Our robotics club wants to enter a radio-controlled combat robot next season, and I'd like you to design it. It runs on wheels and carries a spinning disc to cut with. It also needs a second weapon that gets under an opponent standing 10 mm off the floor and raises 20 kg, held at its tip, by at least 150 mm. The disc's rim should reach from within 20 mm of the floor to at least 500 mm up, and 450 mm beyond the robot's nose. Discs are consumables, so they must be something any builders' merchant sells, run within their rated speed.

It will get rammed and flipped, and it must keep driving either way up. I want 4 m/s on the flat and a 200 N shove. Two of us carry it, so 65 kg at most. With weapons fitted it has to go through a 0.8 m doorway and lie on a 1.9 m van floor. Bouts last five minutes, and we must be able to recharge between them without opening it up. The marshals want one cut-off on the outside for drive and weapons together, a way to isolate the batteries that they can reach whichever way up it lies, and power off within a second if the radio drops out.

We build one a year. We're a small general metal workshop: no moulds or press tools for a single machine, and our welding bench only takes small pieces, nothing the size of a whole chassis. Anything that gets bent has to come off with hand tools in the pits.

# The design

**What the bout asks for**

At 55.6 kg the robot weighs 545 N. I take two rough load cases: a landing on one wheel at twice that weight, 1,091 N, and a side blow on the disc's arm equal to the weight. The lifter must raise 196 N at its tip. Pushing 200 N through two wheels of 221 mm radius takes 22 N m at each.

**Driving either way up**

A self-righting arm would have to roll the robot over its 0.36 m half-width: 545 × 0.36 = 196 N m, three times what the lifter needs. Large wheels on the mid-plane avoid that. The frame is 178 mm deep and the wheels are 442 mm across, so they stand about 130 mm beyond deck and floor. Two castors below keep the robot level; two shorter ones above carry the nose when it is flipped, about 5° down.

The wheels use 406 mm bicycle rims with 36 spokes. Foam under a rubber tread can't puncture. Each wheel runs between two pairs of rails on a fixed 12 mm axle held at both ends. The landing load reaches it through the hub's two bearings and gives about 13 N m, or 78 MPa. Held from the inner pair only, the axle would see 79 N m and about 465 MPa, and bend.

**A chassis without a chassis weld**

The welding bench rules out a welded frame, so the frame is 25.4 × 1.6 mm steel box, sawn, drilled and bolted. Screw heads or crush sleeves pass the near wall and bear on the far one, so tightening doesn't crush the tube. The long tie screws bear on tube walls and get only 4 N m. Short posts with small welded caps separate the upper and lower levels. Laser-cut gussets square the tail corners; the castors' carriers do so at the nose.

The skin is 5052 aluminium, 1.5 mm on the sides and 1.9 mm on deck and floor, laser-cut and bent where needed, held by tapping screws.

**Speed against shove**

Two 24 V wheelchair gearmotors turn at 237 rpm. Sprockets of 18 and 22 teeth bring this to 194 rpm, or 4.5 m/s. Peak torque of 30 N m a wheel gives 2 × 30 / 0.221 = 271 N. Equal sprockets would give 5.5 m/s but only about 222 N, so I take the slower ratio. Chains stretch, so each gearmotor slides 7 mm either way in its plate.

**Reaching with the disc**

Builders' merchants sell 230 mm diamond discs for metal, rated at 6,650 rpm. A side blow bends their steel core, where it could shatter a resin-bonded disc. The core is 1.8 mm thick, so the spindle's spigot is 1.2 mm long; one of 2 mm would stand through the bore and hold the flange nut 0.2 mm off the core. The 15,000 rpm motor can't drive the disc directly; 17 and 43 teeth bring it to 5,930 rpm. The gears run in a closed milled case, away from grit, and the spindle in two sealed bearings.

The disc sits on a boom, 520 mm from a pivot 48 mm behind the nose. With a 400 mm boom the rim would reach only about 416 mm beyond the nose at the top of its swing. The boom is 38.1 × 1.6 mm box. The side blow gives 277 N m just ahead of the pivot boss, or 106 MPa; 25.4 mm box would see 262 MPa, above S235's yield.

A 12 V car window motor swings the boom through an 18-tooth pinion and a sector of a 144-tooth gear: 74 / 8 = 9.25 rpm, or 55° a second. Its worm holds position without a brake. If it also pressed the disc into the work, its 70 N m stall would put 135 N on the rim and stall the disc. So the sector only lifts the boom, by a peg in oversize holes. Lowered on to the work, the boom leaves the peg and feeds by its own weight, an estimated 19 N, over 86 mm. At a friction of 0.3 that takes 19 × 0.3 × 0.114 = 0.65 N m, above the disc drive's 0.45 N m rating but well under its 2 N m peak. Cuts must be short. How fast the diamond rim cuts steel under 19 N is to be tested, as is the motor's heating.

**Lifting 20 kg from the other end**

The lifter goes at the tail, clear of the boom. Two hardened O1 chisels on one cross shaft reach 321 mm from its axis. The load needs 196 × 0.321 = 63 N m, and the chisels' own weight about 2 more. A sector drive like the boom's gives 22 N m, too little. The same window motor on a Tr16 × 8 screw, pushing levers of 54 mm, gives 67 N m rated and 210 N m at stall. A full lift takes just under 4 s.

At stall the screw pushes 210 / 0.054 = 3.9 kN. A 3201 bearing with a 5.6 kN static rating takes it. About 70% goes into the upper rear member, which sees some 300 MPa at its screw holes. S235 would yield there, so both rear members are S355. At each end of travel the chisel holders land on frame members, which keeps a ram off the screw.

**Power, cut-off and wiring**

Two 12 V, 12 Ah lead-acid batteries sit in a tray ahead of the axle and give 24 V, with a 12 V tap for the window motors. Running takes about 33 A, or 2.8 Ah in five minutes. A key on the deck drops a double-pole contactor that feeds all five motors. Flipped, the key faces the floor, so a removable power link sits in the tail, beside the charging socket and radio switch. Their panel stands 25 mm behind the tail armour, out of a ram's way.

Three equal speed controllers and a relay board stand on insulating plates on rubber mounts. The disc's leads run inside the boom, through a rubber bung, with a loop behind the pivot. Clips on the upper guard member hold the looms that run forward.

**Making one, and putting it together**

At one a year most pieces are sawn, turned, milled, laser-cut or bought. Gear teeth are hobbed and induction-hardened. The receiver's box is printed. Nothing needs a mould, and the longest welded piece is the 0.64 m boom.

The lower frame is laid out first, then the chisel shaft, the upper frame, straps, motor plates, battery tray and castors. Cheeks, boom and lead screw follow, then gearmotors, guard rails, wheels and chains. The floor comes up with its electrics already mounted. Batteries, panels and deck close the robot; disc and power link go in last. In the pits, a wheel comes out once the deck and its skirt are off, its chain is opened and its axle drawn.

**Check against the brief**

- Disc reach: met. The rim goes from 7 mm above the floor to 587 mm, and at least 465 mm beyond the nose, even with the boom lifted off its peg at the top.
- Disc supply: met. Disc speed: not yet assured. It is 5,930 of 6,650 rpm at 24 V, but some 6,420 on freshly charged batteries at 26 V. The motor's tolerance could use up the rest, so its controller must cap the speed.
- Lifter: torque met, with little to spare: 65 of 67 N m rated, 210 at stall. The edges start 3 mm above the floor and rise to 199 mm. From about 14 kg the robot leans back some 3° on to its skids, which still lifts an opponent standing at 10 mm by about 158 mm. Flex and play must be worked out; if they take over 8 mm, the upper stop must go higher.
- Either way up: driving is met by geometry. The thin aerial folds under the flipped robot, so radio range there is to be tested. The boom must be driven to its lower stop, now uppermost, to hold the disc about 30 mm off the floor; elsewhere it can rub. The chisels don't lift when flipped.
- Speed: met, 4.5 m/s against 4. Shove: 271 N at the motors' peak torque, so in short bursts; tyre grip to be tested.
- Mass: met, 55.6 of 65 kg, to be confirmed on the scales.
- Size: met, 1.68 of 1.9 m long at most and 0.73 of 0.8 m wide over the screw heads.
- Five-minute bouts: not shown. Shoves and window motors add to the 2.8 Ah, and at 33 A lead-acid yields perhaps half its 12 Ah; the maker's five-minute rating must settle it. Recharging closed: met, by the tail socket. At 5 A it takes at least 34 minutes; the club is to say whether its breaks allow that.
- Cut-off and isolation: met. The key cuts all five motors, and the tail link opens the batteries' return either way up.
- Stopping the disc: missed. After the key is turned it coasts, as it has no mechanical brake. Before release its motor must be made to brake it when the power is cut, which the model lacks. Still to be worked out are a relay that drops with the contactor, and that the coasting motor's own voltage can't hold in, and the resistor that it puts across the motor, gentle enough not to loosen the flange nut. The stopping time is then to be measured.
- Radio loss: the controllers and the relay board are to cut power after half a second; to be tested.
- Hand-tool repair: met for frame, panels, wheels and weapons; welded units are swapped whole.
- Ramming and flipping: to be tested.

The disc has no guard in the arena, and a side blow can bend it or break diamond off its rim; a bent disc is scrapped. Outside the arena a slit garden hose, 0.72 m long, covers the rim, with its ends tied together. It goes on once the power link is out and the disc has coasted to a stop, and comes off before the link goes in.

These weak spots stay open. The side blow assumed above could also bend the boom's 12 mm pivot pin: 2.7 kN at each cheek, 27 mm from the middle of the bush, gives about 73 N m, or 430 MPa. Instead of C45 it must be quenched and tempered 42CrMo4, which yields above 700 MPa. The skids stand 14 mm off the floor, so they touch on ramps steeper than about 3° and unload the wheels. If the club expects such ramps, the skids must be shortened and the lift worked out again. A freshly greased lead screw might push an estimated 5.3 kN at stall, which would take the upper rear member to about 400 MPa and bend it, so the chisels must not be stalled on purpose, and their motor needs a current trip, which isn't in the model yet.

design.py (build123d, millimetres) builds the pieces and their assembly, and ends with product, the parts list, where each made piece names the folder of its shop programs. Its other words: bodies: what moves as one, the first standing still; joins: how the copies of a body hold; joints: a tree, each at 0 in the pose drawn; stops: copies that meet at the end of a range; loops: pins that close a linkage; couples: gears, screws, belts and cables; followers: pushed along until they touch; rolls: how it runs on the floor; cables: drawn only; order: each copy with the way it comes from, and how far; show: about six seconds of the product at work; along: threaded on before the wire is fixed; yearly: how many are made in a year; spec: the ratings, loads, sizes and flows of such a product; drives: what moves each axis; tools: tool points with their payload; unit: two parts of one bought reducer or screw. Part 1 of 4:

FILE: design.py
"""An invertible two-wheel combat robot with a cutting disc on a boom and two lifting chisels.

x runs across, y from the nose to the tail. Heights count from the mid-plane, in which the wheel axles lie.
"""
import math
from collections import defaultdict
from contextlib import contextmanager
from functools import cache

from build123d import *


X, Y, Z = Vector(1, 0, 0), Vector(0, 1, 0), Vector(0, 0, 1)
ON = (Align.CENTER, Align.CENTER, Align.MIN)
UNDER = (Align.CENTER, Align.CENTER, Align.MAX)
BOTH = (1, -1)

# Stock
TUBE, WALL, CORNER = 25.4, 1.6, 3.2
SKIN, DECK_T, FLOOR_T, THIN, PLATE = 1.52, 1.9, 1.9, 3.04, 4.76
M3_HOLE, M6_HOLE, ACCESS, SOCKET_ACCESS, PILOT, PANEL_HOLE = 3.4, 6.6, 11, 16, 3.3, 4.5
SLEEVE_D, SLEEVE_WALL, SLEEVE_HOLE = 9.525, 1.5, 9.7
SLEEVE_BORE = SLEEVE_D - 2 * SLEEVE_WALL

# Frame: rails and end members lie in the outer level, the two middle cross members in the inner level
LENGTH, DEPTH = 834, 177.8
HALF = DEPTH / 2
OUTER_Z, INNER_Z, GAP_Z = HALF - TUBE / 2, HALF - 1.5 * TUBE, HALF - TUBE
BODY_X, GUARD_EDGE = 213, 333
TAIL_EDGE = GUARD_EDGE + TUBE
RAIL_X, GUARD_X, OUTER_X = BODY_X - TUBE / 2, GUARD_EDGE - TUBE / 2, TAIL_EDGE - TUBE / 2
RAIL_IN, GUARD_IN = BODY_X - TUBE, GUARD_EDGE - TUBE
NOSE_Y, GUARD_Y, TAIL_Y, TAIL_IN = TUBE / 2, 260, LENGTH - TUBE / 2, LENGTH - TUBE
REAR_Y = 715  # rear cross member
GUARD_END, OUTER_START, LAP_Y = 610, 472, 595
GUSSET, GUSSET_EDGE = 45, 12  # corner plates of the tail
PLATE_Z = 86  # half height of the plates on the rails
CAP = 24  # a cap is welded on each end of a post: it centres the post on its tie and bears flat on the member
POST_Z = GAP_Z - THIN
STRAP_WINDOW, MOTOR_PLATE_WINDOW = (20, 42, 40), (56, 30, 60)  # width, height, and middle from the mid-plane

# Panels
PANEL_Z, SLOT_X, NOSE_RETURN, NOSE_BEND = 82.5, 50, 27, 3
SKIRT_Y, STEP_Y, STEP_ANGLE, SWEEP_R, ROLL_R = 236, 452, 75, 30, 12.5
DECK_X, DECK_FRONT, NOTCH_X, NOTCH_Y, STRIP_END = 220, 5, 139, 95, 64
TRIM_START, TRIM_END, TRIM_TOP, TRIM_BOTTOM = -12, 195, -69, -92
NOSE_SCREWS_X, TAIL_SCREWS_X = (130, 186), (90, 273)
SKIRT_SCREWS = ((BODY_X, 110), (GUARD_EDGE, 305), (TAIL_EDGE, 500), (TAIL_EDGE, 750))
COVER_SCREWS_Y, COVER_SCREW_X = (180, 640), 110
PATCH, PATCH_AT = (107, 88, 0.76), (118, 226)  # on the deck, behind the right castor
FLOOR_SCREWS_Y = (300, 445, 505)  # more screws carry the equipment plate
EDGE_BREAK = 0.3  # on the cut edges of the panels and on the frame's access holes
MAT, MATS = (150, 120, 2), ((GUARD_EDGE, 358), (TAIL_EDGE, 560), (TAIL_EDGE, 720))  # fire shields inside the skirts

# Wheels: 406 mm bicycle rims, 36 spokes laced three-cross. Dense foam fills the rim's well; rubber covers it from bead seat to bead seat
AXLE_Y, WHEEL_X = 545, 260
BEAD_R, FOAM_T, TREAD_T, TREAD_W, TREAD_R = 203, 12, 6, 28, 5
WHEEL_R = BEAD_R + FOAM_T + TREAD_T
RIM_W, RIM_WALL, FOAM_W, WELL_R = 29, 1.5, 20, 194.5
SIDE_WALL_T = (RIM_W - FOAM_W) / 2 - RIM_WALL
WELL = [(200.5, FOAM_W / 2), (WELL_R, 5)]
RIM_SECTION = [(192, 6), (201, RIM_W / 2), (208, RIM_W / 2), (208, RIM_W / 2 - RIM_WALL), (BEAD_R, RIM_W / 2 - RIM_WALL), (BEAD_R, FOAM_W / 2), *WELL]
FOAM_SECTION = [(BEAD_R + FOAM_T, FOAM_W / 2), *WELL]
SPOKES, CROSS, SPOKE_D, SPOKE_R, ELBOW, ELBOW_R = 36, 3, 2, 33, 2.8, 2.2
NIPPLE_D, NIPPLE_HEAD, NIPPLE_L, NIPPLE_HOLE = 4, 6.4, 12, 4.2
FLANGE_Z, FLANGE_T, FLANGE_D, SPOKE_HOLE = 24, 3, 74, 2.5
HUB_IN, HUB_OUT, HUB_FACE, HUB_BARREL, HUB_BOSS, HUB_BORE = -44, 32, -40, 24, 36, 17  # hub, bearings and axle
AXLE_D, AXLE_THREAD, STRAP_W, STRAP_BOLT = 11.98, 15.5, 50.8, 14
SPACER_D, SPACER_BORE = 15.875, 12.3

# Chain drives: bicycle chain 081
PITCH, ROLLER, LINKS, MOTOR_TEETH, WHEEL_TEETH = 12.7, 7.75, 48, 18, 22
SPROCKET_PCD, SPROCKET_FLANGE, SPROCKET_FLANGE_T = 47, 57, 7
DRIVE_SHAFT, DRIVE_HOLES, ADJUST, MOTOR_PLATE_W, MOTOR_PLATE_BOLT = 17, (72, 64), 14, 116, 40
DRIVE_HUB_L, DRIVE_HUB_FACE, KEY_W, KEYWAY_TOP = 24, 20, 6, 11.3  # wheelchair gearboxes have a 6 mm key on this shaft

# Castors: wheel, tread, height, trail, swivel race
CASTOR_PLATE, CASTOR_HOLES, CASTOR_T = (90, 70), (70, 50), 2.5
CASTOR_X, CASTOR_Y = RAIL_X - CASTOR_HOLES[1] / 2, NOSE_Y + CASTOR_HOLES[0] / 2
UPPER_CASTOR = (70, 28, 86, 24, 8.5)
LOWER_CASTOR = (100, 32, WHEEL_R - HALF - PLATE, 37, 10)
UPPER_SWIVEL = {1: 80, -1: 5}
CASTOR_AXLE_END = 3  # the axle bolt stands out of its nut

# Boom
PIVOT_Y, BOOM_L, BOOM_TAIL, BOOM_TIP, BOOM_TUBE = 48, 520, 95, 24, 38.1
BOOM_POSE, BOOM_LOW, BOOM_HIGH = 16.5, -11, 29
BOSS_D, BOSS_X, PIN_D, PIN_HEAD, PIN_HEAD_T, PIVOT_SPACER_D = 23.9, 27, 11.96, 16, 6, 19.05
BUSH_D, BUSH_BORE, BUSH_L, BUSH_FLANGE, BUSH_FLANGE_T = 18, 12, 12, 24, 3
CHEEK_FLANGE, CHEEK_BOLT_X, CHEEK_REAR_Z = 34, 72, 62
SECTOR_M, SECTOR_TEETH, SECTOR_SPAN, SECTOR_T, PINION_TEETH = 1.5, 144, 23, 7.94, 18
SECTOR_HALF, SECTOR_AXIS = SECTOR_SPAN * 180 / SECTOR_TEETH, (BOOM_LOW + BOOM_HIGH) / 2
PINION_Y = PIVOT_Y + SECTOR_M * (SECTOR_TEETH + PINION_TEETH) / 2
# The sector turns on the pin by itself, and lifts the boom by a peg that passes through wide holes in its tail. Lowered on to the work, the boom stays there
# while the peg crosses these holes: so the disc feeds by the boom's weight alone, 19 N, for 86 mm. The peg's screw head strikes the limit switches
SECTOR_X, STRIKER_R, STRIKER_X, PEG_D, PEG_WALL, PEG_HOLE = -43, 74, 42, 12.7, 3, 25
PEG_LAG = 2 * math.degrees(math.asin((PEG_HOLE - PEG_D) / 4 / STRIKER_R))  # how far the peg lies under the boom's axis
STOP_R, STOP_D, STOP_POST_D = 78, 20, 12.7
GROMMET_Y, GROMMET_HOLE = 462, 12
BUNG_T, BUNG_NOTCH, DISC_LEAD_D = 4.5, (3.5, 15.5), 3.4  # rubber in the boom's tail, which grips the disc motor's leads
BACKLASH, GRIP, LEAD_IN = 0.08, 0.02, 0.5  # GRIP: how much a seat for a ring or pin is under size

# Car window motor: three bosses, a spigot and a cross-drilled shaft
WINDOW_PCD, WINDOW_SPIGOT, WINDOW_SHAFT, WINDOW_SHAFT_L, WINDOW_PIN, WINDOW_TURN = 70, 22, 10, 30, 22, 190
WINDOW_BOSSES, WINDOW_SOCKET = (30, 150, 270), (36, 28, -42)

# Disc head, along the spindle from the middle of the boom
DISC_D, DISC_T, DISC_BORE, DISC_X, DISC_FLANGE, FLANGE_NUT_T = 228.6, 1.8, 22.23, -33.5, 42, 10
DISC_RIM, DISC_SPIGOT = (5, 0.5), 1.2  # rim: depth, and how far it stands out of the core on each side; the spigot must stay shorter than the core is thick
BARREL_D, BARREL_END, HOUSING_FACE, HOUSING_END, HOUSING_PCD = 30, -25.5, 30, 32, 35
SPINDLE_END, SPINDLE_D, SPINDLE_FLATS, GEAR_SEAT, GEAR_END, RING_FLOAT = -48, 12.005, 36, 9.98, 44, 0.3
BARREL_HOLE, DOWEL_D, CLOCK_R = 30.16, 3, 19.5  # a dowel clocks the housing in the boom's wall
HEAD_M, SPINDLE_TEETH, MOTOR_PINION_TEETH = 0.8, 43, 17
HEAD_OFFSET, HEAD_LEAN = HEAD_M * (SPINDLE_TEETH + MOTOR_PINION_TEETH) / 2, 15
CASE_D, CASE_LOBE, CASE_WALL, CASE_FLOOR, CASE_L, CASE_SPIGOT = 48, 44, 3, 3, 18, 27
DISC_MOTOR_D, DISC_MOTOR_L, DISC_MOTOR_HOLES, DISC_MOTOR_BOSS = 42, 60, 29, 17.5

# Chisels and their lead screw
CHISEL_L, CHISEL_W, CHISEL_T, CHISEL_HEEL, CHISEL_BEVEL, CHISEL_HOLE, CHISEL_X = 305, 25.4, 9.525, 16, 30, 8.4, 150
CHISEL_EDGE = CHISEL_HEEL + CHISEL_L  # from the shaft
SHAFT_Y, SHAFT_Z, SHAFT_D, SHAFT_SEAT = 772, -33.6, 25.4, 24.97
CHISEL_POSE, CHISEL_LOW, CHISEL_HIGH = -25.5, -40, -3  # lowered, the edges are 3 mm off the floor
HOLDER_H, HOLDER_T, HOLDER_BACK, HOLDER_HEEL, HOLDER_SCREWS, HOLDER_PIN = 38.1, 19.05, 18, (-58, -40), (26, 42), (22, -22)  # pin: radius and angle
SHAFT_PLATE_BOLTS = (748, 794)
SKID_GAP, SKID_ROOT, SKID_TOE = 14, 40, 20  # the shaft plates run on down as skids, which just clear the foot of a 3 degree ramp
LEVER_R, LEVER_T, LEVER_HUB, LEVER_HEAD, LEAD, LEAD_D = 54, 6.35, 21, 13, 8, 16
SCREW_Z, GUIDE_DROP, GUIDE_D, END_FLOAT = SHAFT_Z + LEVER_R, 23, 9.97, 2
CARRIAGE, NUT_D, TRUNNION_D, TRUNNION_SUNK = (68, 49, 20), 26, 10, 7
THRUST_T, THRUST_W, THRUST_WAIST, THRUST_BOLT_X, THRUST_BEARING = 19.05, 116, 56, 48, (32, 15.9)  # bearing 3201: outside and width
MOTOR_GAP, BEARING_NUT_L, COUPLING_START, COUPLING_L, COUPLING_PIN = 59, 13, 15, 30, 21  # from the thrust plate toward the motor
STANDOFF_L = MOTOR_GAP - PLATE
THRUST_Y = REAR_Y - TUBE / 2 - THRUST_T

# Electrics
BATTERY, BATTERY_Y, BATTERY_GAP, PAD_T, PAD_SQUEEZE = (98, 151, 95), 372, 10, 3, 0.5
TRAY_WALL, TRAY_LIP, CLAMP_W, CLAMP_T, CLAMP_SCREW, CLINCH_HOLE = 24, 20, 36, 2.28, 90, 8.7
MOUNT_H, INSULATOR_T, MOUNTS, NOSE_MOUNTS = 15, 6, ((130, 505), (54, 672)), ((84, 164), (106, 230))
BOARD, BOARD_T, BOARD_CORNER, BOARD_HOLES, BOARD_Y, BOARD_SPACER, CONTROLLER_X, DISC_BOARD = (80, 110), 1.6, 2, (70, 100), 622, 6, 108, (112, 168)
FET_X, FETS_Y, FET_PITCH, FET_BACK, FET_T, FET_HOLE_Z = 37, (33, 11, -11, -33), 5.45, 3.3, 5.7, 17.75  # case TO-247 on its insulating pad
SINK_L, SINK_H, SINK_WALL, SINK_FIN, SINK_SCREWS_Y = 90, 40, 7, (15, 2.5, 5), 32
CONTROLLER_PLUGS = {"supply": (12, 46, 7.2), "motor": (12, 0, 7.2), "radio": (-22, -49, 5)}  # middle, and span of the outer pins
RELAY_PLUGS = {"supply": (0, -47, 5), "boom": (-19, -47, 5), "chisels": (19, -47, 5), "disc": (33, 2, 5), "radio": (-23, 48, 7.5),
               "boom up": (-10, 48, 2.5), "boom down": (0, 48, 2.5), "chisels up": (10, 48, 2.5), "chisels down": (20, 48, 2.5)}
SWITCHGEAR_Y, SWITCHGEAR = 512, {"Branch fuses": (-90, 25), "Fuse holder": (-52, 25), "Contactor": (4, 25), "Distribution block": (72, 25)}
RADIO_X, RADIO_Y, RECEIVER, RECEIVER_BATTERY, RECEIVER_PAD, BOX_WALL = 82, 768, (50, 36, 18), (68, 64, 18.5), 5, 2
PAD_SQUEEZED, ROCKER_HOLE = 3.6, 20
CLIP_D, CLIP_T, CLIP_SCREW = 7, 1.2, 11.5
LOOMS = {"boom motor": (-112, -1), "disc": (20, -1), "switches": (32, 1), "disc controller": (100, 1)}  # x of each loom, and the side of its clip's screw

# The service panel stands a tube's width behind the tail armour, out of reach of a blow: radio switch, charging socket and power link
SERVICE_X, SERVICE_W, SERVICE_SCREW, FINGER_HOLE, LINK_OPENING = -94, 76, 26, 32, (48, 26)
ROCKER_AT, CHARGE_AT, LINK_AT = (SERVICE_X + 18, -4), (SERVICE_X - 18, -4), (SERVICE_X, 30)
CHARGE_HOLE, CHARGE_SCREWS, LINK_HOLE, LINK_SCREWS = 24, ((9.5, 12), (-9.5, -12)), (22.5, 12.5), ((16, 0), (-16, 0))  # XLR size D; XT90
SERVICE_SCREWS_X = (SERVICE_X - SERVICE_SCREW, SERVICE_X + SERVICE_SCREW)

# On the deck
AERIAL, KEY_SWITCH = (59, 590), (93, 558)


def polar(radius, degrees):
    return Vector(radius * math.cos(math.radians(degrees)), radius * math.sin(math.radians(degrees)))


def toward(point, way):
    """A place at the point whose +Z looks that way."""
    return Location(Plane(origin=point, z_dir=way))


def turned(section):
    """A solid of revolution about Z from (diameter, z) corners."""
    with BuildPart() as part:
        with BuildSketch(Plane.XZ):
            Polygon(*[(d / 2, z) for d, z in section], align=None)
        revolve(axis=Axis.Z)
    return part.part


def sleeve(outside, bore, length):
    with BuildPart() as part:
        Cylinder(outside / 2, length, align=ON)
        Hole(bore / 2)
    return part.part


def lead_in(bore):
    """Chamfers the mouth of a bore at the current places."""
    CounterSinkHole(bore / 2, bore / 2 + LEAD_IN, LEAD_IN + 0.1, 90)


def under_radii(corners, radii, thick):
    """Radii on the face that the corners follow; the sheet lies to the left of it."""
    legs = [Vector(b) - Vector(a) for a, b in zip(corners, corners[1:])]
    return [r + thick * (a.cross(b).Z > 0) for r, a, b in zip(radii, legs, legs[1:])]


def folded(corners, radii, thick):
    """The section of a bent sheet from the corners of one face and the inside radii."""
    points = [Vector(c) for c in corners]
    lefts = [Z.cross((b - a).normalized()) for a, b in zip(points, points[1:])]
    lefts = [lefts[0], *lefts, lefts[-1]]
    others = [p + (a + b) * thick / (1 + a.dot(b)) for p, a, b in zip(points, lefts, lefts[1:])]
    with BuildSketch() as section:
        Polygon(*others, *points[::-1], align=None)
        for point, other, inside, under in zip(points[1:], others[1:], radii, under_radii(corners, radii, thick)):
            fillet(section.vertices().sort_by_distance(point)[0], under)
            fillet(section.vertices().sort_by_distance(other)[0], 2 * inside + thick - under)
    return section.sketch


def gear_outline(module, teeth, span=None):
    """Involute teeth of 20 degrees, with a tooth on +X; span: the odd number of teeth of a sector."""
    pitch, pressure = module * teeth / 2, math.radians(20)
    base, root, tip = pitch * math.cos(pressure), pitch - 1.25 * module, pitch + module

    def half_tooth(r):
        roll = math.acos(min(base / r, 1))
        return math.degrees((math.pi * module / 2 - BACKLASH) / 2 / pitch + math.tan(pressure) - pressure - math.tan(roll) + roll)

    angles = [360 * k / teeth for k in (range(-(span // 2), span // 2 + 1) if span else range(teeth))]
    with BuildSketch() as outline:
        with BuildLine():
            for at in angles:
                for side in BOTH:
                    ThreePointArc(*[polar(r, at + side * half_tooth(r)) for r in (root, pitch, tip)])
                RadiusArc(polar(tip, at + half_tooth(tip)), polar(tip, at - half_tooth(tip)), tip)
                RadiusArc(polar(root, at + 360 / teeth - half_tooth(root)), polar(root, at + half_tooth(root)), root)
            if span:
                Polyline(polar(root, angles[-1] + 360 / teeth - half_tooth(root)), (-root, root), (-root, -root), polar(root, angles[0] - half_tooth(root)))
        make_face()
    return outline.sketch


# ---------------------------------------------------------------- frame

def through(station, way, d=M6_HOLE):
    return [(station, way, d), (station, -way, d)]


def sunk(station, way):
    """The screw's head passes the near wall and bears on the far one, so that the tube isn't crushed."""
    return [(station, way, ACCESS), (station, -way, M6_HOLE)]


def sleeved(station, way):
    """A crush sleeve passes the near wall and stands on the far one."""
    return [(station, way, SLEEVE_HOLE), (station, -way, M6_HOLE)]


def pilot(station, way):
    return [(station, way, PILOT)]


def tie(station, level):
    return sunk(station, Z) if level > 0 else [(station, -Z, SOCKET_ACCESS), (station, Z, M6_HOLE)]


def mirrored(stations):
    return [side * s for s in stations for side in BOTH]


def chain_lay():
    """Pitch radii, slope of the runs and centre distance of a chain drive."""
    r1, r2 = [PITCH / 2 / math.sin(math.pi / n) for n in (MOTOR_TEETH, WHEEL_TEETH)]
    centres = LINKS * PITCH / 4
    for _ in range(9):
        slope = math.asin((r1 - r2) / centres)
        centres = (LINKS - MOTOR_TEETH * (0.5 + slope / math.pi) - WHEEL_TEETH * (0.5 - slope / math.pi)) * PITCH / 2 / math.cos(slope)
    return r1, r2, slope, centres


DRIVE_Y = AXLE_Y - chain_lay()[3]
STRAP_BOLTS = (AXLE_Y - STRAP_BOLT, AXLE_Y + STRAP_BOLT)
MOTOR_PLATE_BOLTS = (DRIVE_Y - MOTOR_PLATE_BOLT, DRIVE_Y + MOTOR_PLATE_BOLT)


def rail(side, level):
    holes = sleeved(NOSE_Y + CASTOR_HOLES[0], -Z * level) + tie(GUARD_Y, level) + tie(REAR_Y, level) + sunk(TAIL_Y - GUSSET, Z * level) + pilot(SKIRT_SCREWS[0][1], X * side)
    for y in (*MOTOR_PLATE_BOLTS, *STRAP_BOLTS, *SHAFT_PLATE_BOLTS):
        holes += sunk(y, X * side)
    return Y, TUBE, TAIL_IN, holes + [h for y in COVER_SCREWS_Y + FLOOR_SCREWS_Y * (level < 0) for h in pilot(y, Z * level)]


def tail_member(level):
    holes = sunk(0, Y)
    for side in BOTH:
        holes += tie(side * RAIL_X, level) + tie(side * OUTER_X, level) + pilot(side * COVER_SCREW_X, Z * level)
        holes += sunk(side * (RAIL_X + GUSSET), Z * level) + sunk(side * (OUTER_X - GUSSET), Z * level)
    return X, -TAIL_EDGE, TAIL_EDGE, holes + row(pilot, mirrored(TAIL_SCREWS_X), Y) + row(pilot, SERVICE_SCREWS_X, -Y)


def row(kind, stations, way):
    return [hole for station in stations for hole in kind(station, way)]


# Axis, ends and holes (station, wall, diameter) of each length of box section
TUBES = {
    "Upper right rail": rail(1, 1), "Upper left rail": rail(-1, 1), "Lower right rail": rail(1, -1), "Lower left rail": rail(-1, -1),
    "Upper tail member": tail_member(1), "Lower tail member": tail_member(-1),
    "Nose member": (X, NOSE_BEND - BODY_X, BODY_X - NOSE_BEND, row(through, mirrored([RAIL_X]), Z) + row(sleeved, mirrored([RAIL_X - CASTOR_HOLES[1]]), -Z)
                    + row(sunk, mirrored([CHEEK_BOLT_X]), -Y) + row(pilot, mirrored(NOSE_SCREWS_X), -Y) + row(pilot, (0, *mirrored([COVER_SCREW_X])), Z)),
    "Guard member": (X, -GUARD_EDGE, GUARD_EDGE, row(through, mirrored((RAIL_X, GUARD_X)), Z) + row(sunk, mirrored([CHEEK_BOLT_X]), Y)
                     + row(pilot, [x + side * CLIP_SCREW for x, side in LOOMS.values()], Z)),
    "Rear member": (X, -BODY_X, BODY_X, row(through, mirrored([RAIL_X]), Z) + row(sunk, mirrored([THRUST_BOLT_X]), Y)),
    "Guard rail": (Y, GUARD_Y - TUBE / 2, GUARD_END, sleeved(GUARD_Y, Z) + row(sleeved, (*STRAP_BOLTS, LAP_Y), X) + pilot(SKIRT_SCREWS[1][1], X)),
    "Outer rail": (Y, OUTER_START, TAIL_IN, row(sunk, (*STRAP_BOLTS, LAP_Y), X) + sleeved(TAIL_Y - GUSSET, Z) + row(pilot, [y for _, y in SKIRT_SCREWS[2:]], X)),
    "Nose post": (Z, -POST_Z, POST_Z, []),
    "Short post": (Z, TUBE - POST_Z, POST_Z - TUBE, []),
    "Tail post": (Z, THIN - POST_Z, POST_Z - THIN, []),
    "Boom": (Y, -BOOM_L - BOOM_TIP, BOOM_TAIL, through(-BOOM_L, X, BARREL_HOLE) + through(0, X, BOSS_D + 0.1) + through(STRIKER_R, X, PEG_HOLE)
             + [(-GROMMET_Y, X, GROMMET_HOLE), (CLOCK_R - BOOM_L, X, DOWEL_D + 0.2)]),
}


def make_tube(name):
    axis, start, end, holes = TUBES[name]
    size = BOOM_TUBE if name == "Boom" else TUBE
    with BuildPart() as tube:
        with BuildSketch(Plane(origin=axis * start, z_dir=axis)):
            RectangleRounded(size, size, CORNER)
            RectangleRounded(size - 2 * WALL, size - 2 * WALL, CORNER - WALL, mode=Mode.SUBTRACT)
        extrude(amount=end - start)
        for station, wall, d in holes:
            with Locations(toward(axis * station + wall * size / 2, wall)):
                Hole(d / 2, 2 * WALL)
    return tube.part


def make_crush_sleeve():
    return sleeve(SLEEVE_D, SLEEVE_BORE, TUBE - WALL)


def make_post_cap():
    with BuildPart() as cap:
        with BuildSketch():
            RectangleRounded(CAP, CAP, CORNER - (TUBE - CAP) / 2)
            Circle(M6_HOLE / 2, mode=Mode.SUBTRACT)
        extrude(amount=THIN)
    return cap.part


def make_gusset():
    near, far = -GUSSET_EDGE, GUSSET + GUSSET_EDGE
    with BuildPart() as gusset:
        with BuildSketch() as outline:
            Polygon((near, near), (far, near), (far, GUSSET_EDGE), (GUSSET_EDGE, far), (near, far), align=None)
            fillet(outline.vertices(), 3)
            with Locations((0, 0), (GUSSET, 0), (0, GUSSET)):
                Circle(M6_HOLE / 2, mode=Mode.SUBTRACT)
        extrude(amount=THIN)
    return gusset.part


def make_castor_carrier():
    with BuildPart() as carrier:
        with BuildSketch():
            RectangleRounded(*CASTOR_PLATE, 3)
            with GridLocations(*CASTOR_HOLES, 2, 2):
                Circle(M6_HOLE / 2, mode=Mode.SUBTRACT)
            Circle(20, mode=Mode.SUBTRACT)
        extrude(amount=PLATE)
    return carrier.part


def make_axle_strap():
    with BuildPart() as strap:
        with BuildSketch():
            RectangleRounded(STRAP_W, 2 * PLATE_Z, 3)
            with GridLocations(2 * STRAP_BOLT, 2 * OUTER_Z, 2, 2):
                Circle(M6_HOLE / 2, mode=Mode.SUBTRACT)
            Circle(6.15, mode=Mode.SUBTRACT)
            with GridLocations(0, 2 * STRAP_WINDOW[2], 1, 2):
                RectangleRounded(*STRAP_WINDOW[:2], 8, mode=Mode.SUBTRACT)
        extrude(amount=PLATE)
    return strap.part


def make_motor_plate():
    with BuildPart() as plate:
        with BuildSketch():
            RectangleRounded(MOTOR_PLATE_W, 2 * PLATE_Z, 3)
            with GridLocations(2 * MOTOR_PLATE_BOLT, 2 * OUTER_Z, 2, 2):
                Circle(M6_HOLE / 2, mode=Mode.SUBTRACT)
            with GridLocations(*DRIVE_HOLES, 2, 2):  # the gearmotor slides here to tension its chain
                SlotCenterToCenter(ADJUST, M6_HOLE, mode=Mode.SUBTRACT)
            SlotCenterToCenter(ADJUST, 34, mode=Mode.SUBTRACT)
            with GridLocations(0, 2 * MOTOR_PLATE_WINDOW[2], 1, 2):
                RectangleRounded(*MOTOR_PLATE_WINDOW[:2], 8, mode=Mode.SUBTRACT)
        extrude(amount=THIN)
    return plate.part


# ---------------------------------------------------------------- panels

STEP_RUN = TUBE / math.tan(math.radians(STEP_ANGLE))
NOSE_FOLD = ([(BODY_X, NOSE_RETURN), (BODY_X, 0), (SLOT_X, 0)], [NOSE_BEND], SKIN)
SKIRT_FOLD = ([(TAIL_EDGE, LENGTH + DECK_T), (TAIL_EDGE, STEP_Y + STEP_RUN), (GUARD_EDGE, STEP_Y), (GUARD_EDGE, SKIRT_Y), (BODY_X, SKIRT_Y), (BODY_X, NOSE_RETURN + 0.5)],
              [ROLL_R, ROLL_R, ROLL_R, SWEEP_R], SKIN)
TRIM_FOLD = ([(BODY_X + SKIN, TRIM_END), (BODY_X + SKIN, -SKIN), (TRIM_START, -SKIN)], [5], SKIN)


def make_nose_panel():
    with BuildPart() as panel:
        extrude(folded(*NOSE_FOLD), PANEL_Z, both=True)
        with Locations(*[toward((x, 0, z), Y) for x in NOSE_SCREWS_X for z in mirrored([OUTER_Z])]):
            Hole(PANEL_HOLE / 2, 5)
    return panel.part


def make_skirt():
    with BuildPart() as skirt:
        extrude(folded(*SKIRT_FOLD), PANEL_Z, both=True)
        with Locations(*[toward((x, y, z), X) for x, y in SKIRT_SCREWS for z in mirrored([OUTER_Z])]):
            Hole(PANEL_HOLE / 2, 5)
    return skirt.part


def make_trim_strip():
    with BuildPart() as strip:
        extrude(Pos(0, 0, TRIM_BOTTOM) * folded(*TRIM_FOLD), TRIM_TOP - TRIM_BOTTOM, dir=Z)
        with Locations(*[toward((x, 0, -OUTER_Z), Y) for x in NOSE_SCREWS_X], toward((*SKIRT_SCREWS[0], -OUTER_Z), X)):
            Hole(PANEL_HOLE / 2, 5)
    return strip.part


STRIP_SCREWS = [(0, NOSE_Y), (COVER_SCREW_X, NOSE_Y), (-COVER_SCREW_X, NOSE_Y)]
COVER_SCREWS = [(x, y) for x in mirrored([RAIL_X]) for y in COVER_SCREWS_Y] + [(x, TAIL_Y) for x in mirrored([COVER_SCREW_X])]
FLOOR_SCREWS = [(x, y) for x in mirrored([RAIL_X]) for y in FLOOR_SCREWS_Y]
MOUNT_PLACES = {"Equipment plate": [(side * x, y) for x, y in MOUNTS for side in BOTH], "Nose plate": [(x, y) for x in NOSE_MOUNTS[0] for y in NOSE_MOUNTS[1]]}
ALL_MOUNTS = [place for places in MOUNT_PLACES.values() for place in places]
SHAFT_PLATE_ENDS = (SHAFT_PLATE_BOLTS[0] - 12, SHAFT_PLATE_BOLTS[1] + 12)
BOX_EAR = RECEIVER[1] / 2 + BOX_WALL + 7


def cover_outline(half_width):
    with BuildSketch() as outline:
        right = [(NOTCH_X, DECK_FRONT), (NOTCH_X, NOTCH_Y), (half_width, NOTCH_Y), (half_width, LENGTH)]
        Polygon(*right, *[(-x, y) for x, y in right[::-1]], align=None)
        fillet(outline.vertices(), 2)
        with Locations(*STRIP_SCREWS, *COVER_SCREWS):
            Circle(PANEL_HOLE / 2, mode=Mode.SUBTRACT)
    return outline.sketch


def make_deck():
    with BuildPart() as deck:
        extrude(cover_outline(DECK_X), DECK_T)
        with Locations(AERIAL):
            Hole(4.1)
        with Locations(KEY_SWITCH):
            Hole(6.1)
    return deck.part


def make_deck_strip():
    with BuildPart() as strip:
        with BuildSketch():
            with Locations((0, (DECK_FRONT + STRIP_END) / 2)):
                RectangleRounded(2 * NOTCH_X, STRIP_END - DECK_FRONT, 2)
            with Locations(*STRIP_SCREWS):
                Circle(PANEL_HOLE / 2, mode=Mode.SUBTRACT)
        extrude(amount=DECK_T)
    return strip.part


def make_deck_patch():
    return pad(*PATCH)


def make_floor():
    with BuildPart() as floor:
        with BuildSketch():
            add(cover_outline(BODY_X - 1))
            with Locations(*[(x, SHAFT_PLATE_ENDS[1] - SKID_ROOT / 2) for x in mirrored([RAIL_IN - PLATE / 2])]):
                RectangleRounded(PLATE + 4, SKID_ROOT + 6, 2, mode=Mode.SUBTRACT)  # for the skids
            with Locations(*FLOOR_SCREWS, *ALL_MOUNTS, (RADIO_X, RADIO_Y - BOX_EAR), (RADIO_X, RADIO_Y + BOX_EAR)):
                Circle(PANEL_HOLE / 2, mode=Mode.SUBTRACT)
        extrude(amount=FLOOR_T)
    return floor.part


def make_tail_panel():
    with BuildPart() as panel:
        with BuildSketch():
            RectangleRounded(2 * TAIL_EDGE - 1, 2 * PANEL_Z, 2)
            with Locations(*[(x, SHAFT_Z - 2) for x in mirrored([CHISEL_X])]):  # the chisels swing in these slots
                RectangleRounded(CHISEL_W + 6, 62, 3, mode=Mode.SUBTRACT)
            with Locations(*[(x, z) for x in mirrored(TAIL_SCREWS_X) for z in mirrored([OUTER_Z])]):
                Circle(PANEL_HOLE / 2, mode=Mode.SUBTRACT)
            with Locations(ROCKER_AT, CHARGE_AT):
                Circle(FINGER_HOLE / 2, mode=Mode.SUBTRACT)
            with Locations(LINK_AT):
                RectangleRounded(*LINK_OPENING, 6, mode=Mode.SUBTRACT)
        extrude(amount=DECK_T)
    return panel.part


def make_service_panel():
    with BuildPart() as panel:
        with BuildSketch():
            with Locations((SERVICE_X, 0)):
                RectangleRounded(SERVICE_W, 2 * PLATE_Z, 3)
            with Locations(*[(x, z) for x in SERVICE_SCREWS_X for z in mirrored([OUTER_Z])]):
                Circle(PANEL_HOLE / 2, mode=Mode.SUBTRACT)
            with Locations(ROCKER_AT):
                Circle(ROCKER_HOLE / 2, mode=Mode.SUBTRACT)
            with Locations(CHARGE_AT):
                Circle(CHARGE_HOLE / 2, mode=Mode.SUBTRACT)
            with Locations(LINK_AT):
                RectangleRounded(*LINK_HOLE, 1, mode=Mode.SUBTRACT)
            with Locations(*[(x - dx, z + dz) for (x, z), screws in ((CHARGE_AT, CHARGE_SCREWS), (LINK_AT, LINK_SCREWS)) for dx, dz in screws]):
                Circle(M3_HOLE / 2, mode=Mode.SUBTRACT)
        extrude(amount=DECK_T)
    return panel.part


def pad(length, width, thick):
    with BuildPart() as part:
        with BuildSketch():
            RectangleRounded(length, width, 5)
        extrude(amount=thick)
    return part.part


def make_heat_mat():
    return pad(*MAT)


# ---------------------------------------------------------------- wheels and chain drives

def lacing():
    """For each spoke: where its head bears, its elbow, its nipple's seat, and whether it runs outside its flange."""
    spokes = []
    for k in range(SPOKES):
        side, outside = BOTH[k % 2], k // 2 % 2 == 0
        at, lead = 360 * k / SPOKES, 1 if outside else -1
        head = polar(SPOKE_R, at) + Z * side * (FLANGE_Z - lead * FLANGE_T / 2)
        spokes.append((head, head + Z * side * lead * (FLANGE_T + ELBOW), polar(WELL_R, at + lead * CROSS * 720 / SPOKES), outside))
    return spokes


def spoke_places():
    """For each spoke: its own place, its nipple's, and whether it runs outside its flange."""
    places = []
    for head, elbow, seat, outside in lacing():
        run = seat - elbow
        places.append((Location(Plane(head, x_dir=(run.X, run.Y, 0), z_dir=elbow - head)), toward(seat, run), outside))
    return places


def hoop(half_section):
    return turned([(2 * r, z) for r, z in half_section] + [(2 * r, -z) for r, z in half_section[::-1]])


def make_rim():
    with BuildPart() as rim:
        add(hoop(RIM_SECTION))
        with Locations(*[nipple * Pos(0, 0, 1) for _, nipple, _ in spoke_places()]):
            CounterSinkHole(NIPPLE_HOLE / 2, NIPPLE_HEAD / 2 + 1, 7, 90)
    return rim.part


def make_foam_band():
    return hoop(FOAM_SECTION)


def make_side_wall():
    return sleeve(2 * (BEAD_R + FOAM_T), 2 * BEAD_R, SIDE_WALL_T)


def make_tread():
    with BuildPart() as tread:
        Cylinder(WHEEL_R, TREAD_W)
        fillet(tread.edges().filter_by(GeomType.CIRCLE), TREAD_R)
        Hole(WHEEL_R - TREAD_T)
    return tread.part


def bearing_seat(outside, width, mouth, inward, relief, bore, grip=GRIP):
    """Corners of a bearing seat from its mouth inward: lead-in, seat, and a shoulder that touches the outer ring only."""
    return [(outside + 1, mouth), (outside - grip, mouth + inward * LEAD_IN), (outside - grip, mouth + inward * width), (relief, mouth + inward * width),
            (relief, mouth + inward * (width + 1)), (bore, mouth + inward * (width + 1))]


# The bearing at the sprocket locates the wheel; the outer one is pressed in by both rings until it meets the spacer, short of its shoulder
HUB_SEATS = [bearing_seat(28, 8 + RING_FLOAT, HUB_OUT, -1, 23, HUB_BORE), bearing_seat(28, 8, HUB_IN, 1, 23, HUB_BORE)]
FLANGE_NEAR, FLANGE_FAR = FLANGE_Z - FLANGE_T / 2, FLANGE_Z + FLANGE_T / 2
HUB_NECK = 16  # the barrel thickens here, round the outer bearing
HUB_OUTER_END = [(HUB_BOSS - 1, HUB_OUT), (HUB_BOSS, HUB_OUT - 0.5), (HUB_BOSS, FLANGE_FAR), (FLANGE_D, FLANGE_FAR), (FLANGE_D, FLANGE_NEAR)]
HUB_INNER_END = [(HUB_BOSS - 1, HUB_IN), (HUB_BOSS, HUB_IN + 0.5), (HUB_BOSS, HUB_FACE), (SPROCKET_FLANGE, HUB_FACE), (SPROCKET_FLANGE, HUB_FACE + SPROCKET_FLANGE_T)]


def make_hub():
    waist = [(HUB_BOSS, FLANGE_NEAR), (HUB_BOSS, HUB_NECK), (HUB_BARREL, HUB_NECK), (HUB_BARREL, -FLANGE_NEAR), (FLANGE_D, -FLANGE_NEAR), (FLANGE_D, -FLANGE_FAR),
             (HUB_BOSS, -FLANGE_FAR), (HUB_BOSS, HUB_FACE + SPROCKET_FLANGE_T)]
    with BuildPart() as hub:
        add(turned(HUB_OUTER_END + waist + HUB_INNER_END[::-1] + HUB_SEATS[1] + HUB_SEATS[0][::-1]))
        with Locations(*[(head + elbow) / 2 for head, elbow, _, _ in lacing()]):
            Cylinder(SPOKE_HOLE / 2, FLANGE_T + ELBOW + 1, mode=Mode.SUBTRACT)
        with Locations((0, 0, HUB_FACE)), PolarLocations(SPROCKET_PCD / 2, 4):
            Cylinder(2.5, SPROCKET_FLANGE_T, align=ON, mode=Mode.SUBTRACT)  # M5
    return hub.part


AXLE_HALF = (GUARD_IN - RAIL_IN + PLATE) / 2 - 1
AXLE_END = [(8, AXLE_HALF + AXLE_THREAD), (10, AXLE_HALF + AXLE_THREAD - 1), (10, AXLE_HALF + 2.5), (8, AXLE_HALF + 2.5), (8, AXLE_HALF), (AXLE_D - 1, AXLE_HALF), (AXLE_D, AXLE_HALF - 0.5)]
SPACERS = {"Inner axle spacer": WHEEL_X + HUB_IN - RAIL_IN, "Bearing spacer": HUB_OUT - HUB_IN - 16, "Outer axle spacer": GUARD_IN - PLATE - WHEEL_X - HUB_OUT,
           "Spindle spacer": HOUSING_END - BARREL_END - 12}


def make_axle():
    half = [(0, AXLE_END[0][1]), *AXLE_END]  # M10 at each end
    return turned(half + [(d, -z) for d, z in half[::-1]])


def make_spacer(name):
    return sleeve(SPACER_D, SPACER_BORE, SPACERS[name])


def make_sprocket(teeth):
    pitch_r, seat, step = PITCH / 2 / math.sin(math.pi / teeth), ROLLER / 2 + 0.12, 360 / teeth
    leave = Vector(pitch_r, 0) + polar(seat, 115)  # where the flank leaves the roller's seat
    tip = polar(pitch_r + 2.6, step / 2 - math.degrees(0.9 / pitch_r))
    with BuildPart() as sprocket:
        with BuildSketch():
            with BuildLine():
                for k in range(teeth):
                    a, b, c, d, e, f = [Vector(p).rotate(Axis.Z, k * step) for p in ((tip.X, -tip.Y), (leave.X, -leave.Y), (pitch_r - seat, 0), leave, tip, Vector(tip.X, -tip.Y).rotate(Axis.Z, step))]
                    Line(a, b)
                    ThreePointArc(b, c, d)
                    Polyline(d, e, f)
            make_face()
            Circle(HUB_BOSS / 2 + 0.1, mode=Mode.SUBTRACT)
            with PolarLocations(SPROCKET_PCD / 2, 4):
                Circle(2.7, mode=Mode.SUBTRACT)
        extrude(amount=THIN)
    return sprocket.part


def make_motor_sprocket():
    return make_sprocket(MOTOR_TEETH)


def make_wheel_sprocket():
    return make_sprocket(WHEEL_TEETH)


DRIVE_HUB_FRONT = [(HUB_BOSS - 1, DRIVE_HUB_L), (HUB_BOSS, DRIVE_HUB_L - 0.5), (HUB_BOSS, DRIVE_HUB_FACE), (SPROCKET_FLANGE, DRIVE_HUB_FACE), (SPROCKET_FLANGE, DRIVE_HUB_FACE - SPROCKET_FLANGE_T)]
DRIVE_HUB_BACK = [(31, 0), (32, 0.5), (32, DRIVE_HUB_FACE - SPROCKET_FLANGE_T)]


def make_sprocket_hub():
    with BuildPart() as hub:
        add(turned(DRIVE_HUB_FRONT + DRIVE_HUB_BACK[::-1] + [(DRIVE_SHAFT + 1, 0), (DRIVE_SHAFT, 0.5), (DRIVE_SHAFT, DRIVE_HUB_L)]))
        Box(KEYWAY_TOP, KEY_W, DRIVE_HUB_L, align=(Align.MIN, Align.CENTER, Align.MIN), mode=Mode.SUBTRACT)
        with Locations((0, 0, DRIVE_HUB_FACE)), PolarLocations(SPROCKET_PCD / 2, 4):
            Cylinder(2.5, SPROCKET_FLANGE_T, align=UNDER, mode=Mode.SUBTRACT)  # M5
    return hub.part


def make_end_washer():
    return sleeve(28, M6_HOLE, THIN)


# ---------------------------------------------------------------- boom

# Limit switches: mounting holes, screw, thickness, the lever's hinge and swing, and the tags COM and NC.
# striker: where the striker's middle lies at the end of the range; lever: 1 if it points away from the pivot.
# After its switch has opened the boom's striker coasts about 3 mm, which only a long lever allows; that of the chisels coasts 0.2.
SMALL_SWITCH = {"name": "Chisel limit switch", "holes": [(-4.75, 0), (4.75, 0)], "screw": "M2x10", "thick": 6.4, "hinge": (-8.6, 7.6, 0), "swing": 10.5, "tags": [(8, -8), (-8, -8)],
                "striker": (4.3, 11.6), "lever": -1}
LONG_SWITCH = {"name": "Boom limit switch", "holes": [(-11.1, 5.15), (11.1, -5.15)], "screw": "M3x14", "thick": 10.3, "hinge": (-11.5, 8.2, 0), "swing": 6.8, "tags": [(-9, -14), (20, 4.5)],
               "striker": (34.3, 15.6), "lever": 1}


def switch_place(kind, orbit, angle, sense):
    """A limit switch about a pivot at the origin, whose lever a striker presses as it arrives at the angle."""
    out = polar(1, angle)
    along, back = out * kind["lever"], Z.cross(out) * -sense
    origin = out * orbit - along * kind["striker"][0] - back * kind["striker"][1] - Z * kind["thick"] / 2
    return Location(Plane(origin, x_dir=along, z_dir=along.cross(back)))


def switch_holes(kind, switches):
    return [tuple((place * Pos(hole)).position)[:2] for place in switches for hole in kind["holes"]]


BOOM_SWITCHES = [switch_place(LONG_SWITCH, STRIKER_R, -end - PEG_LAG, sense) for end, sense in ((BOOM_HIGH, -1), (BOOM_LOW, 1))]
CHISEL_SWITCHES = [switch_place(SMALL_SWITCH, HOLDER_PIN[0], end + HOLDER_PIN[1], sense) for end, sense in ((CHISEL_HIGH, 1), (CHISEL_LOW, -1))]
BOOM_SWITCH_HOLES, CHISEL_SWITCH_HOLES = switch_holes(LONG_SWITCH, BOOM_SWITCHES), switch_holes(SMALL_SWITCH, CHISEL_SWITCHES)
STOP_ANGLE = (BOOM_HIGH - BOOM_LOW) / 2 + SECTOR_HALF + math.degrees(math.asin(STOP_D / 2 / STOP_R))
STOPS = [polar(STOP_R, side * STOP_ANGLE) + X * PIVOT_Y for side in BOTH]
BOOM_MOTOR_HOLES = [polar(WINDOW_PCD / 2, WINDOW_TURN + a) + X * PINION_Y for a in WINDOW_BOSSES]
CHEEK_END = GUARD_Y - TUBE / 2
CHEEK_FOLD = ([(SLOT_X + CHEEK_FLANGE, CHEEK_END), (SLOT_X, CHEEK_END), (SLOT_X, TUBE), (SLOT_X + CHEEK_FLANGE, TUBE)], [THIN, THIN], THIN)
CHEEK_HOLES = {1: [(PIVOT_Y, 0, 12), (190, 0, 80)], -1: [(PIVOT_Y, 0, 10), (PINION_Y, 0, WINDOW_SPIGOT), *[(p.X, -p.Y, M6_HOLE) for p in BOOM_MOTOR_HOLES]]}


def cheek(side):
    """The right cheek as it stands; the left one is turned over about Y."""
    with BuildPart() as part:
        extrude(folded(*CHEEK_FOLD), PLATE_Z, both=True)
        with BuildSketch(Plane.YZ):
            top = [(0, PLATE_Z), (70, PLATE_Z), (190, CHEEK_REAR_Z), (GUARD_Y, CHEEK_REAR_Z)]
            Polygon(*[(y, -z) for y, z in top], *top[::-1], align=None)
            for y, z, d in CHEEK_HOLES[side] + [(p.X, p.Y, M6_HOLE) for p in STOPS]:
                with Locations((y, z)):
                    Circle(d / 2, mode=Mode.SUBTRACT)
            if side > 0:
                with Locations(*[(PIVOT_Y + y, z) for y, z in BOOM_SWITCH_HOLES]):
                    Circle(1.5, mode=Mode.SUBTRACT)  # M3
        extrude(amount=BODY_X, mode=Mode.INTERSECT)
        with Locations(*[toward((CHEEK_BOLT_X, y, level * z), Y) for y, z in ((TUBE, OUTER_Z), (CHEEK_END, INNER_Z)) for level in BOTH]):
            Hole(M6_HOLE / 2, 5)
    return part.part


def make_right_cheek():
    return cheek(1)


def make_left_cheek():
    return cheek(-1)


BOSS_HALF = [(BUSH_D + 1, BOSS_X), (BOSS_D - 1, BOSS_X), (BOSS_D, BOSS_X - 0.5)]


def make_pivot_boss():
    half = [(BUSH_D, BOSS_X - 0.5), *BOSS_HALF]
    return turned(half + [(d, -z) for d, z in half[::-1]])


PIN_SHOULDER = 2 * SLOT_X + THIN
PIN_SPIGOT, PIN_RELIEF = 9.96, (PIN_SHOULDER + 2.9, PIN_SHOULDER + 4.9)  # the left cheek bears on the plain spigot; the thread's relief lies in the washer
PIVOT_PIN = [(8, PIN_SHOULDER + 18), (10, PIN_SHOULDER + 17), (10, PIN_RELIEF[1]), (8, PIN_RELIEF[1]), (8, PIN_RELIEF[0]), (PIN_SPIGOT, PIN_RELIEF[0]), (PIN_SPIGOT, PIN_SHOULDER),
             (PIN_D - 0.6, PIN_SHOULDER), (PIN_D, PIN_SHOULDER - 0.3), (PIN_D, 0)]
PIVOT_SPACER_BORE, PIVOT_SPACER_L = 12.1, SLOT_X - BOSS_X - BUSH_FLANGE_T - 0.2


def pin_head():
    with BuildSketch() as hexagon:
        RegularPolygon(PIN_HEAD / 2, 6, major_radius=False)
    return hexagon.sketch


def make_pivot_pin():
    with BuildPart() as pin:
        add(turned([(0, PIVOT_PIN[0][1]), *PIVOT_PIN, (0, 0)]))  # M10
        extrude(pin_head(), -PIN_HEAD_T)
    return pin.part


def make_pivot_spacer():
    return sleeve(PIVOT_SPACER_D, PIVOT_SPACER_BORE, PIVOT_SPACER_L)


SECTOR_BORE, SECTOR_HUB_D = 20, 24
SECTOR_HUB_BORE = BUSH_BORE + 0.03  # closes to the bushes' bore when the hub is pressed into the sector
SECTOR_SHOULDER = SLOT_X + SECTOR_X + SECTOR_T
SECTOR_HUB = [(SECTOR_BORE - 0.6, 0.2), (SECTOR_BORE + 0.05, 1), (SECTOR_BORE + 0.05, SECTOR_SHOULDER), (SECTOR_HUB_D, SECTOR_SHOULDER), (SECTOR_HUB_D, PIVOT_SPACER_L)]


def make_sector_hub():
    """From the left cheek toward the boom."""
    return turned([(SECTOR_HUB_BORE, SECTOR_HUB[0][1]), *SECTOR_HUB, (SECTOR_HUB_BORE, PIVOT_SPACER_L)])


def sector_blank():
    tip = SECTOR_M * (SECTOR_TEETH / 2 + 1)
    with BuildSketch() as blank:
        with BuildLine():
            Polyline(polar(tip, SECTOR_HALF), (0, 0), polar(tip, -SECTOR_HALF))
            ThreePointArc(polar(tip, SECTOR_HALF), (tip, 0), polar(tip, -SECTOR_HALF))
        make_face()
        Circle(20)
        fillet(blank.vertices().sort_by_distance((0, 0, 0))[:2], 10)
    return blank.sketch


PEG_PLACE = polar(STRIKER_R, -SECTOR_AXIS - PEG_LAG)


def make_boom_sector():
    with BuildPart() as sector:
        with BuildSketch():
            add(sector_blank())
            add(gear_outline(SECTOR_M, SECTOR_TEETH, SECTOR_SPAN + 2), mode=Mode.INTERSECT)
            Circle(SECTOR_BORE / 2, mode=Mode.SUBTRACT)
            with Locations(PEG_PLACE):
                Circle(3, mode=Mode.SUBTRACT)  # M6
        extrude(amount=SECTOR_T)
        with Locations((0, 0, SECTOR_T)):
            lead_in(SECTOR_BORE)
    return sector.part


PINION_HEEL, PINION_FACE, PINION_HUB = 9.5, 9, (22, 28)  # from the motor's face; hub: diameter and end


def make_boom_pinion():
    with BuildPart() as pinion:
        extrude(Pos(0, 0, PINION_HEEL) * gear_outline(SECTOR_M, PINION_TEETH), PINION_FACE, dir=Z)
        with Locations((0, 0, PINION_HUB[1])):
            Cylinder(PINION_HUB[0] / 2, PINION_HUB[1] - PINION_HEEL - PINION_FACE, align=UNDER)
        Hole(WINDOW_SHAFT / 2)
        with Locations(toward((0, 0, WINDOW_PIN), X)):
            Hole(1.5)
    return pinion.part


STOP_THREAD, STOP_BORE, STOP_L = 15, STOP_POST_D - 0.4, 2 * SLOT_X - 2


def make_stop_post():
    with BuildPart() as post:
        Cylinder(STOP_POST_D / 2, 2 * SLOT_X)
        with Locations(toward((0, 0, SLOT_X), Z), toward((0, 0, -SLOT_X), -Z)):
            Hole(3, STOP_THREAD)  # M6
    return post.part


def make_stop_rubber():
    return sleeve(STOP_D, STOP_BORE, STOP_L)


def make_cable_bung():
    with BuildPart() as bung:
        with BuildSketch():
            RectangleRounded(BOOM_TUBE - 2 * WALL, BOOM_TUBE - 2 * WALL, CORNER - WALL)
            with Locations(*[(x, BUNG_NOTCH[1] + DISC_LEAD_D) for x in mirrored([BUNG_NOTCH[0]])]):
                SlotCenterToCenter(2 * DISC_LEAD_D, DISC_LEAD_D, rotation=90, mode=Mode.SUBTRACT)
        extrude(amount=BUNG_T)
    return bung.part


STRIKER_SLEEVE_L = STRIKER_X - SECTOR_X - SECTOR_T


def make_striker_sleeve():
    return sleeve(PEG_D, PEG_D - 2 * PEG_WALL, STRIKER_SLEEVE_L)


# ---------------------------------------------------------------- disc head, with Z along the spindle and X toward the motor

# The bearing at the disc locates the spindle; the outer ring at the gear floats
HOUSING_SEATS = [bearing_seat(24, 6, BARREL_END, 1, 20.5, 18, GRIP / 2), bearing_seat(24, 6 + RING_FLOAT, HOUSING_END, -1, 20.5, 18, -GRIP / 2)]
HOUSING_BARREL = [(BARREL_D - 2, BARREL_END), (BARREL_D, BARREL_END + 1), (BARREL_D, BOOM_TUBE / 2), (BOOM_TUBE, BOOM_TUBE / 2), (CASE_D, 23), (CASE_D, HOUSING_FACE)]
HOUSING_SPIGOT = [(CASE_SPIGOT - 0.6, HOUSING_END), (CASE_SPIGOT - 0.03, HOUSING_END - 0.3), (CASE_SPIGOT - 0.03, HOUSING_FACE)]
HOUSING_THREAD, BARREL_THREAD, CLOCK_PIN = 6, 9, polar(CLOCK_R, -90 - HEAD_LEAN)

def make_spindle_housing():
    with BuildPart() as housing:
        add(turned(HOUSING_BARREL + HOUSING_SPIGOT[::-1] + HOUSING_SEATS[1] + HOUSING_SEATS[0][::-1]))  # M30 x 1.5 on the barrel's end
        with Locations((0, 0, HOUSING_FACE)), PolarLocations(HOUSING_PCD / 2, 4, 45):
            Hole(1.5, HOUSING_THREAD)  # M3
        with Locations(CLOCK_PIN + Z * HOUSING_FACE):
            Hole((DOWEL_D - GRIP) / 2, HOUSING_FACE - BOOM_TUBE / 2)
    return housing.part


# The disc's end has an M14 thread and a spigot for the 22.23 bore of grinder discs
NOSE_THREAD_END = DISC_X - DISC_SPIGOT - 3
SPINDLE_NOSE = [(11.6, SPINDLE_END), (14, SPINDLE_END + 1.2), (14, NOSE_THREAD_END), (11.2, NOSE_THREAD_END), (11.2, DISC_X - DISC_SPIGOT), (22.1, DISC_X - DISC_SPIGOT), (22.1, DISC_X),
                (DISC_FLANGE, DISC_X), (DISC_FLANGE, BARREL_END - 1.5)]
SPINDLE_TAIL = [(GEAR_SEAT - 0.6, GEAR_END - 0.3), (GEAR_SEAT, GEAR_END - 0.6), (GEAR_SEAT, HOUSING_END - 0.3), (SPINDLE_D - 0.6, HOUSING_END - 0.3), (SPINDLE_D, HOUSING_END - 0.6),
                (SPINDLE_D, BARREL_END), (15.8, BARREL_END), (15.8, BARREL_END - 1.5)]  # the bearings' seat is ground to 12 k5
SPINDLE_KEY, SPINDLE_THREAD = (3, 10, 37.5, 3.2), 9  # width, length, middle, floor from the axis


def make_spindle():
    width, length, middle, floor = SPINDLE_KEY
    with BuildPart() as spindle:
        add(turned([(0, SPINDLE_END), *SPINDLE_NOSE, *SPINDLE_TAIL[::-1], (0, SPINDLE_TAIL[0][1])]))
        with Locations((0, 0, SPINDLE_TAIL[0][1])):
            Hole(1.5, SPINDLE_THREAD)  # M3
        with BuildSketch(Plane((floor, 0, middle), x_dir=Z, z_dir=X)):
            SlotOverall(length, width)
        extrude(amount=width, mode=Mode.SUBTRACT)
        with Locations((0, 0, DISC_X)), PolarLocations(SPINDLE_FLATS / 2, 2):  # a spanner holds these flats while the disc's nut is turned
            Box(DISC_FLANGE, DISC_FLANGE, BARREL_END - DISC_X, align=(Align.MIN, Align.CENTER, Align.MIN), mode=Mode.SUBTRACT)
    return spindle.part


GEAR_FACE, GEAR_HUB, GEAR_BORE, GEAR_KEYWAY = 36, 16, 10, 6.4
GEAR_NECK = [(GEAR_HUB, HOUSING_END), (GEAR_HUB, GEAR_FACE - 1.5), (GEAR_HUB + 3, GEAR_FACE)]  # blended into the wheel, for the quench


def make_spindle_gear():
    with BuildPart() as gear:
        extrude(Pos(0, 0, GEAR_FACE) * gear_outline(HEAD_M, SPINDLE_TEETH), GEAR_END - GEAR_FACE, dir=Z)
        add(turned([(0, HOUSING_END), *GEAR_NECK, (0, GEAR_FACE)]))
        with Locations((0, 0, HOUSING_END)):
            Box(GEAR_KEYWAY, SPINDLE_KEY[0], GEAR_END, align=(Align.MIN, Align.CENTER, Align.MIN), mode=Mode.SUBTRACT)
        Hole(GEAR_BORE / 2)
    return gear.part


def make_gear_washer():
    return sleeve(15, M3_HOLE, SKIN)


MOTOR_PINION_L, MOTOR_PINION_BORE = 9, 5 - 0.015  # ground to a press fit on the motor's shaft


def make_motor_pinion():
    with BuildPart() as pinion:
        extrude(gear_outline(HEAD_M, MOTOR_PINION_TEETH), MOTOR_PINION_L, dir=Z)
        Hole(MOTOR_PINION_BORE / 2)
    return pinion.part


LID_SCREWS, LID_DOWELS = [(12, 22), (12, -22), (-18, -18)], [(-18, 18), (41, -17)]  # the dowels fix the gears' centre distance
CASE_THREAD = 9


def case_outline():
    with BuildSketch() as outline:
        Circle(CASE_D / 2)
        with Locations((HEAD_OFFSET, 0)):
            Circle(CASE_LOBE / 2)
        with Locations(*LID_SCREWS, *LID_DOWELS):
            Circle(4.5)
        fillet([v for v in outline.vertices() if 1 < abs(v.Y)], 5)
    return outline.sketch


def case_pocket():
    with BuildSketch() as pocket:
        Circle(CASE_D / 2 - CASE_WALL)
        with Locations((HEAD_OFFSET, 0)):
            Circle(CASE_LOBE / 2 - CASE_WALL)
        fillet([v for v in pocket.vertices() if 1 < abs(v.Y)], 3)
    return pocket.sketch


def make_gear_case():
    with BuildPart() as case:
        extrude(case_outline(), CASE_L, dir=Z)
        extrude(Pos(0, 0, CASE_FLOOR) * case_pocket(), CASE_L, dir=Z, mode=Mode.SUBTRACT)
        Hole(CASE_SPIGOT / 2)
        with Locations((0, 0, CASE_FLOOR)), PolarLocations(HOUSING_PCD / 2, 4, 45):
            Hole(M3_HOLE / 2)
        with Locations((0, 0, CASE_L)), Locations(*LID_SCREWS):
            Hole(1.5, CASE_THREAD)  # M3
        with Locations(*LID_DOWELS):
            Hole((DOWEL_D - GRIP) / 2)
    return case.part


# The dowel beside the motor places the lid. The far one only keeps it from turning, in a slot that points at the first
LID_SEATS = [(HEAD_OFFSET, 0, DISC_MOTOR_BOSS + 0.03), (*LID_DOWELS[1], DOWEL_D + GRIP)]
LID_SLOT, DOWEL_LINE = (DOWEL_D + 1, DOWEL_D + GRIP), Vector(LID_DOWELS[1]) - Vector(LID_DOWELS[0])  # slot: length and width
LID_SLOT_PLACE = Location(Plane(LID_DOWELS[0], x_dir=DOWEL_LINE, z_dir=Z))
LID_HOLES = [(HEAD_OFFSET, side * DISC_MOTOR_HOLES / 2, PANEL_HOLE) for side in BOTH] + [(x, y, M3_HOLE) for x, y in LID_SCREWS]


def make_motor_lid():
    with BuildPart() as lid:
        extrude(case_outline(), PLATE, dir=Z)
        for x, y, d in LID_SEATS + LID_HOLES:
            with Locations((x, y, 0)):
                Hole(d / 2)
        with BuildSketch(LID_SLOT_PLACE):
            SlotOverall(*LID_SLOT)
        extrude(amount=PLATE, mode=Mode.SUBTRACT)
    return lid.part


# ---------------------------------------------------------------- chisels

def make_chisel():
    """The bevel is underneath, so that the top face runs down to the edge as one ramp."""
    run = CHISEL_T / math.tan(math.radians(CHISEL_BEVEL))
    with BuildPart() as chisel:
        with BuildSketch(Plane.XZ):
            Polygon((CHISEL_HEEL, 0), (CHISEL_EDGE - run, 0), (CHISEL_EDGE, CHISEL_T), (CHISEL_HEEL, CHISEL_T), align=None)
        extrude(amount=CHISEL_W / 2, both=True)
        with Locations(*[(x, 0) for x in HOLDER_SCREWS]):
            Hole(CHISEL_HOLE / 2)
    return chisel.part


HOLDER_BORE, HOLDER_THREAD = SHAFT_SEAT + 0.03, 17.5


def landing(height, angle, x=None, y=None):
    """The point of the holder, at the x or y given, that lies at the height when the chisels stand at the angle."""
    up, drop = polar(1, 90 - angle), height - SHAFT_Z
    return (x, (drop - up.X * x) / up.Y) if y is None else ((drop - up.Y * y) / up.X, y)
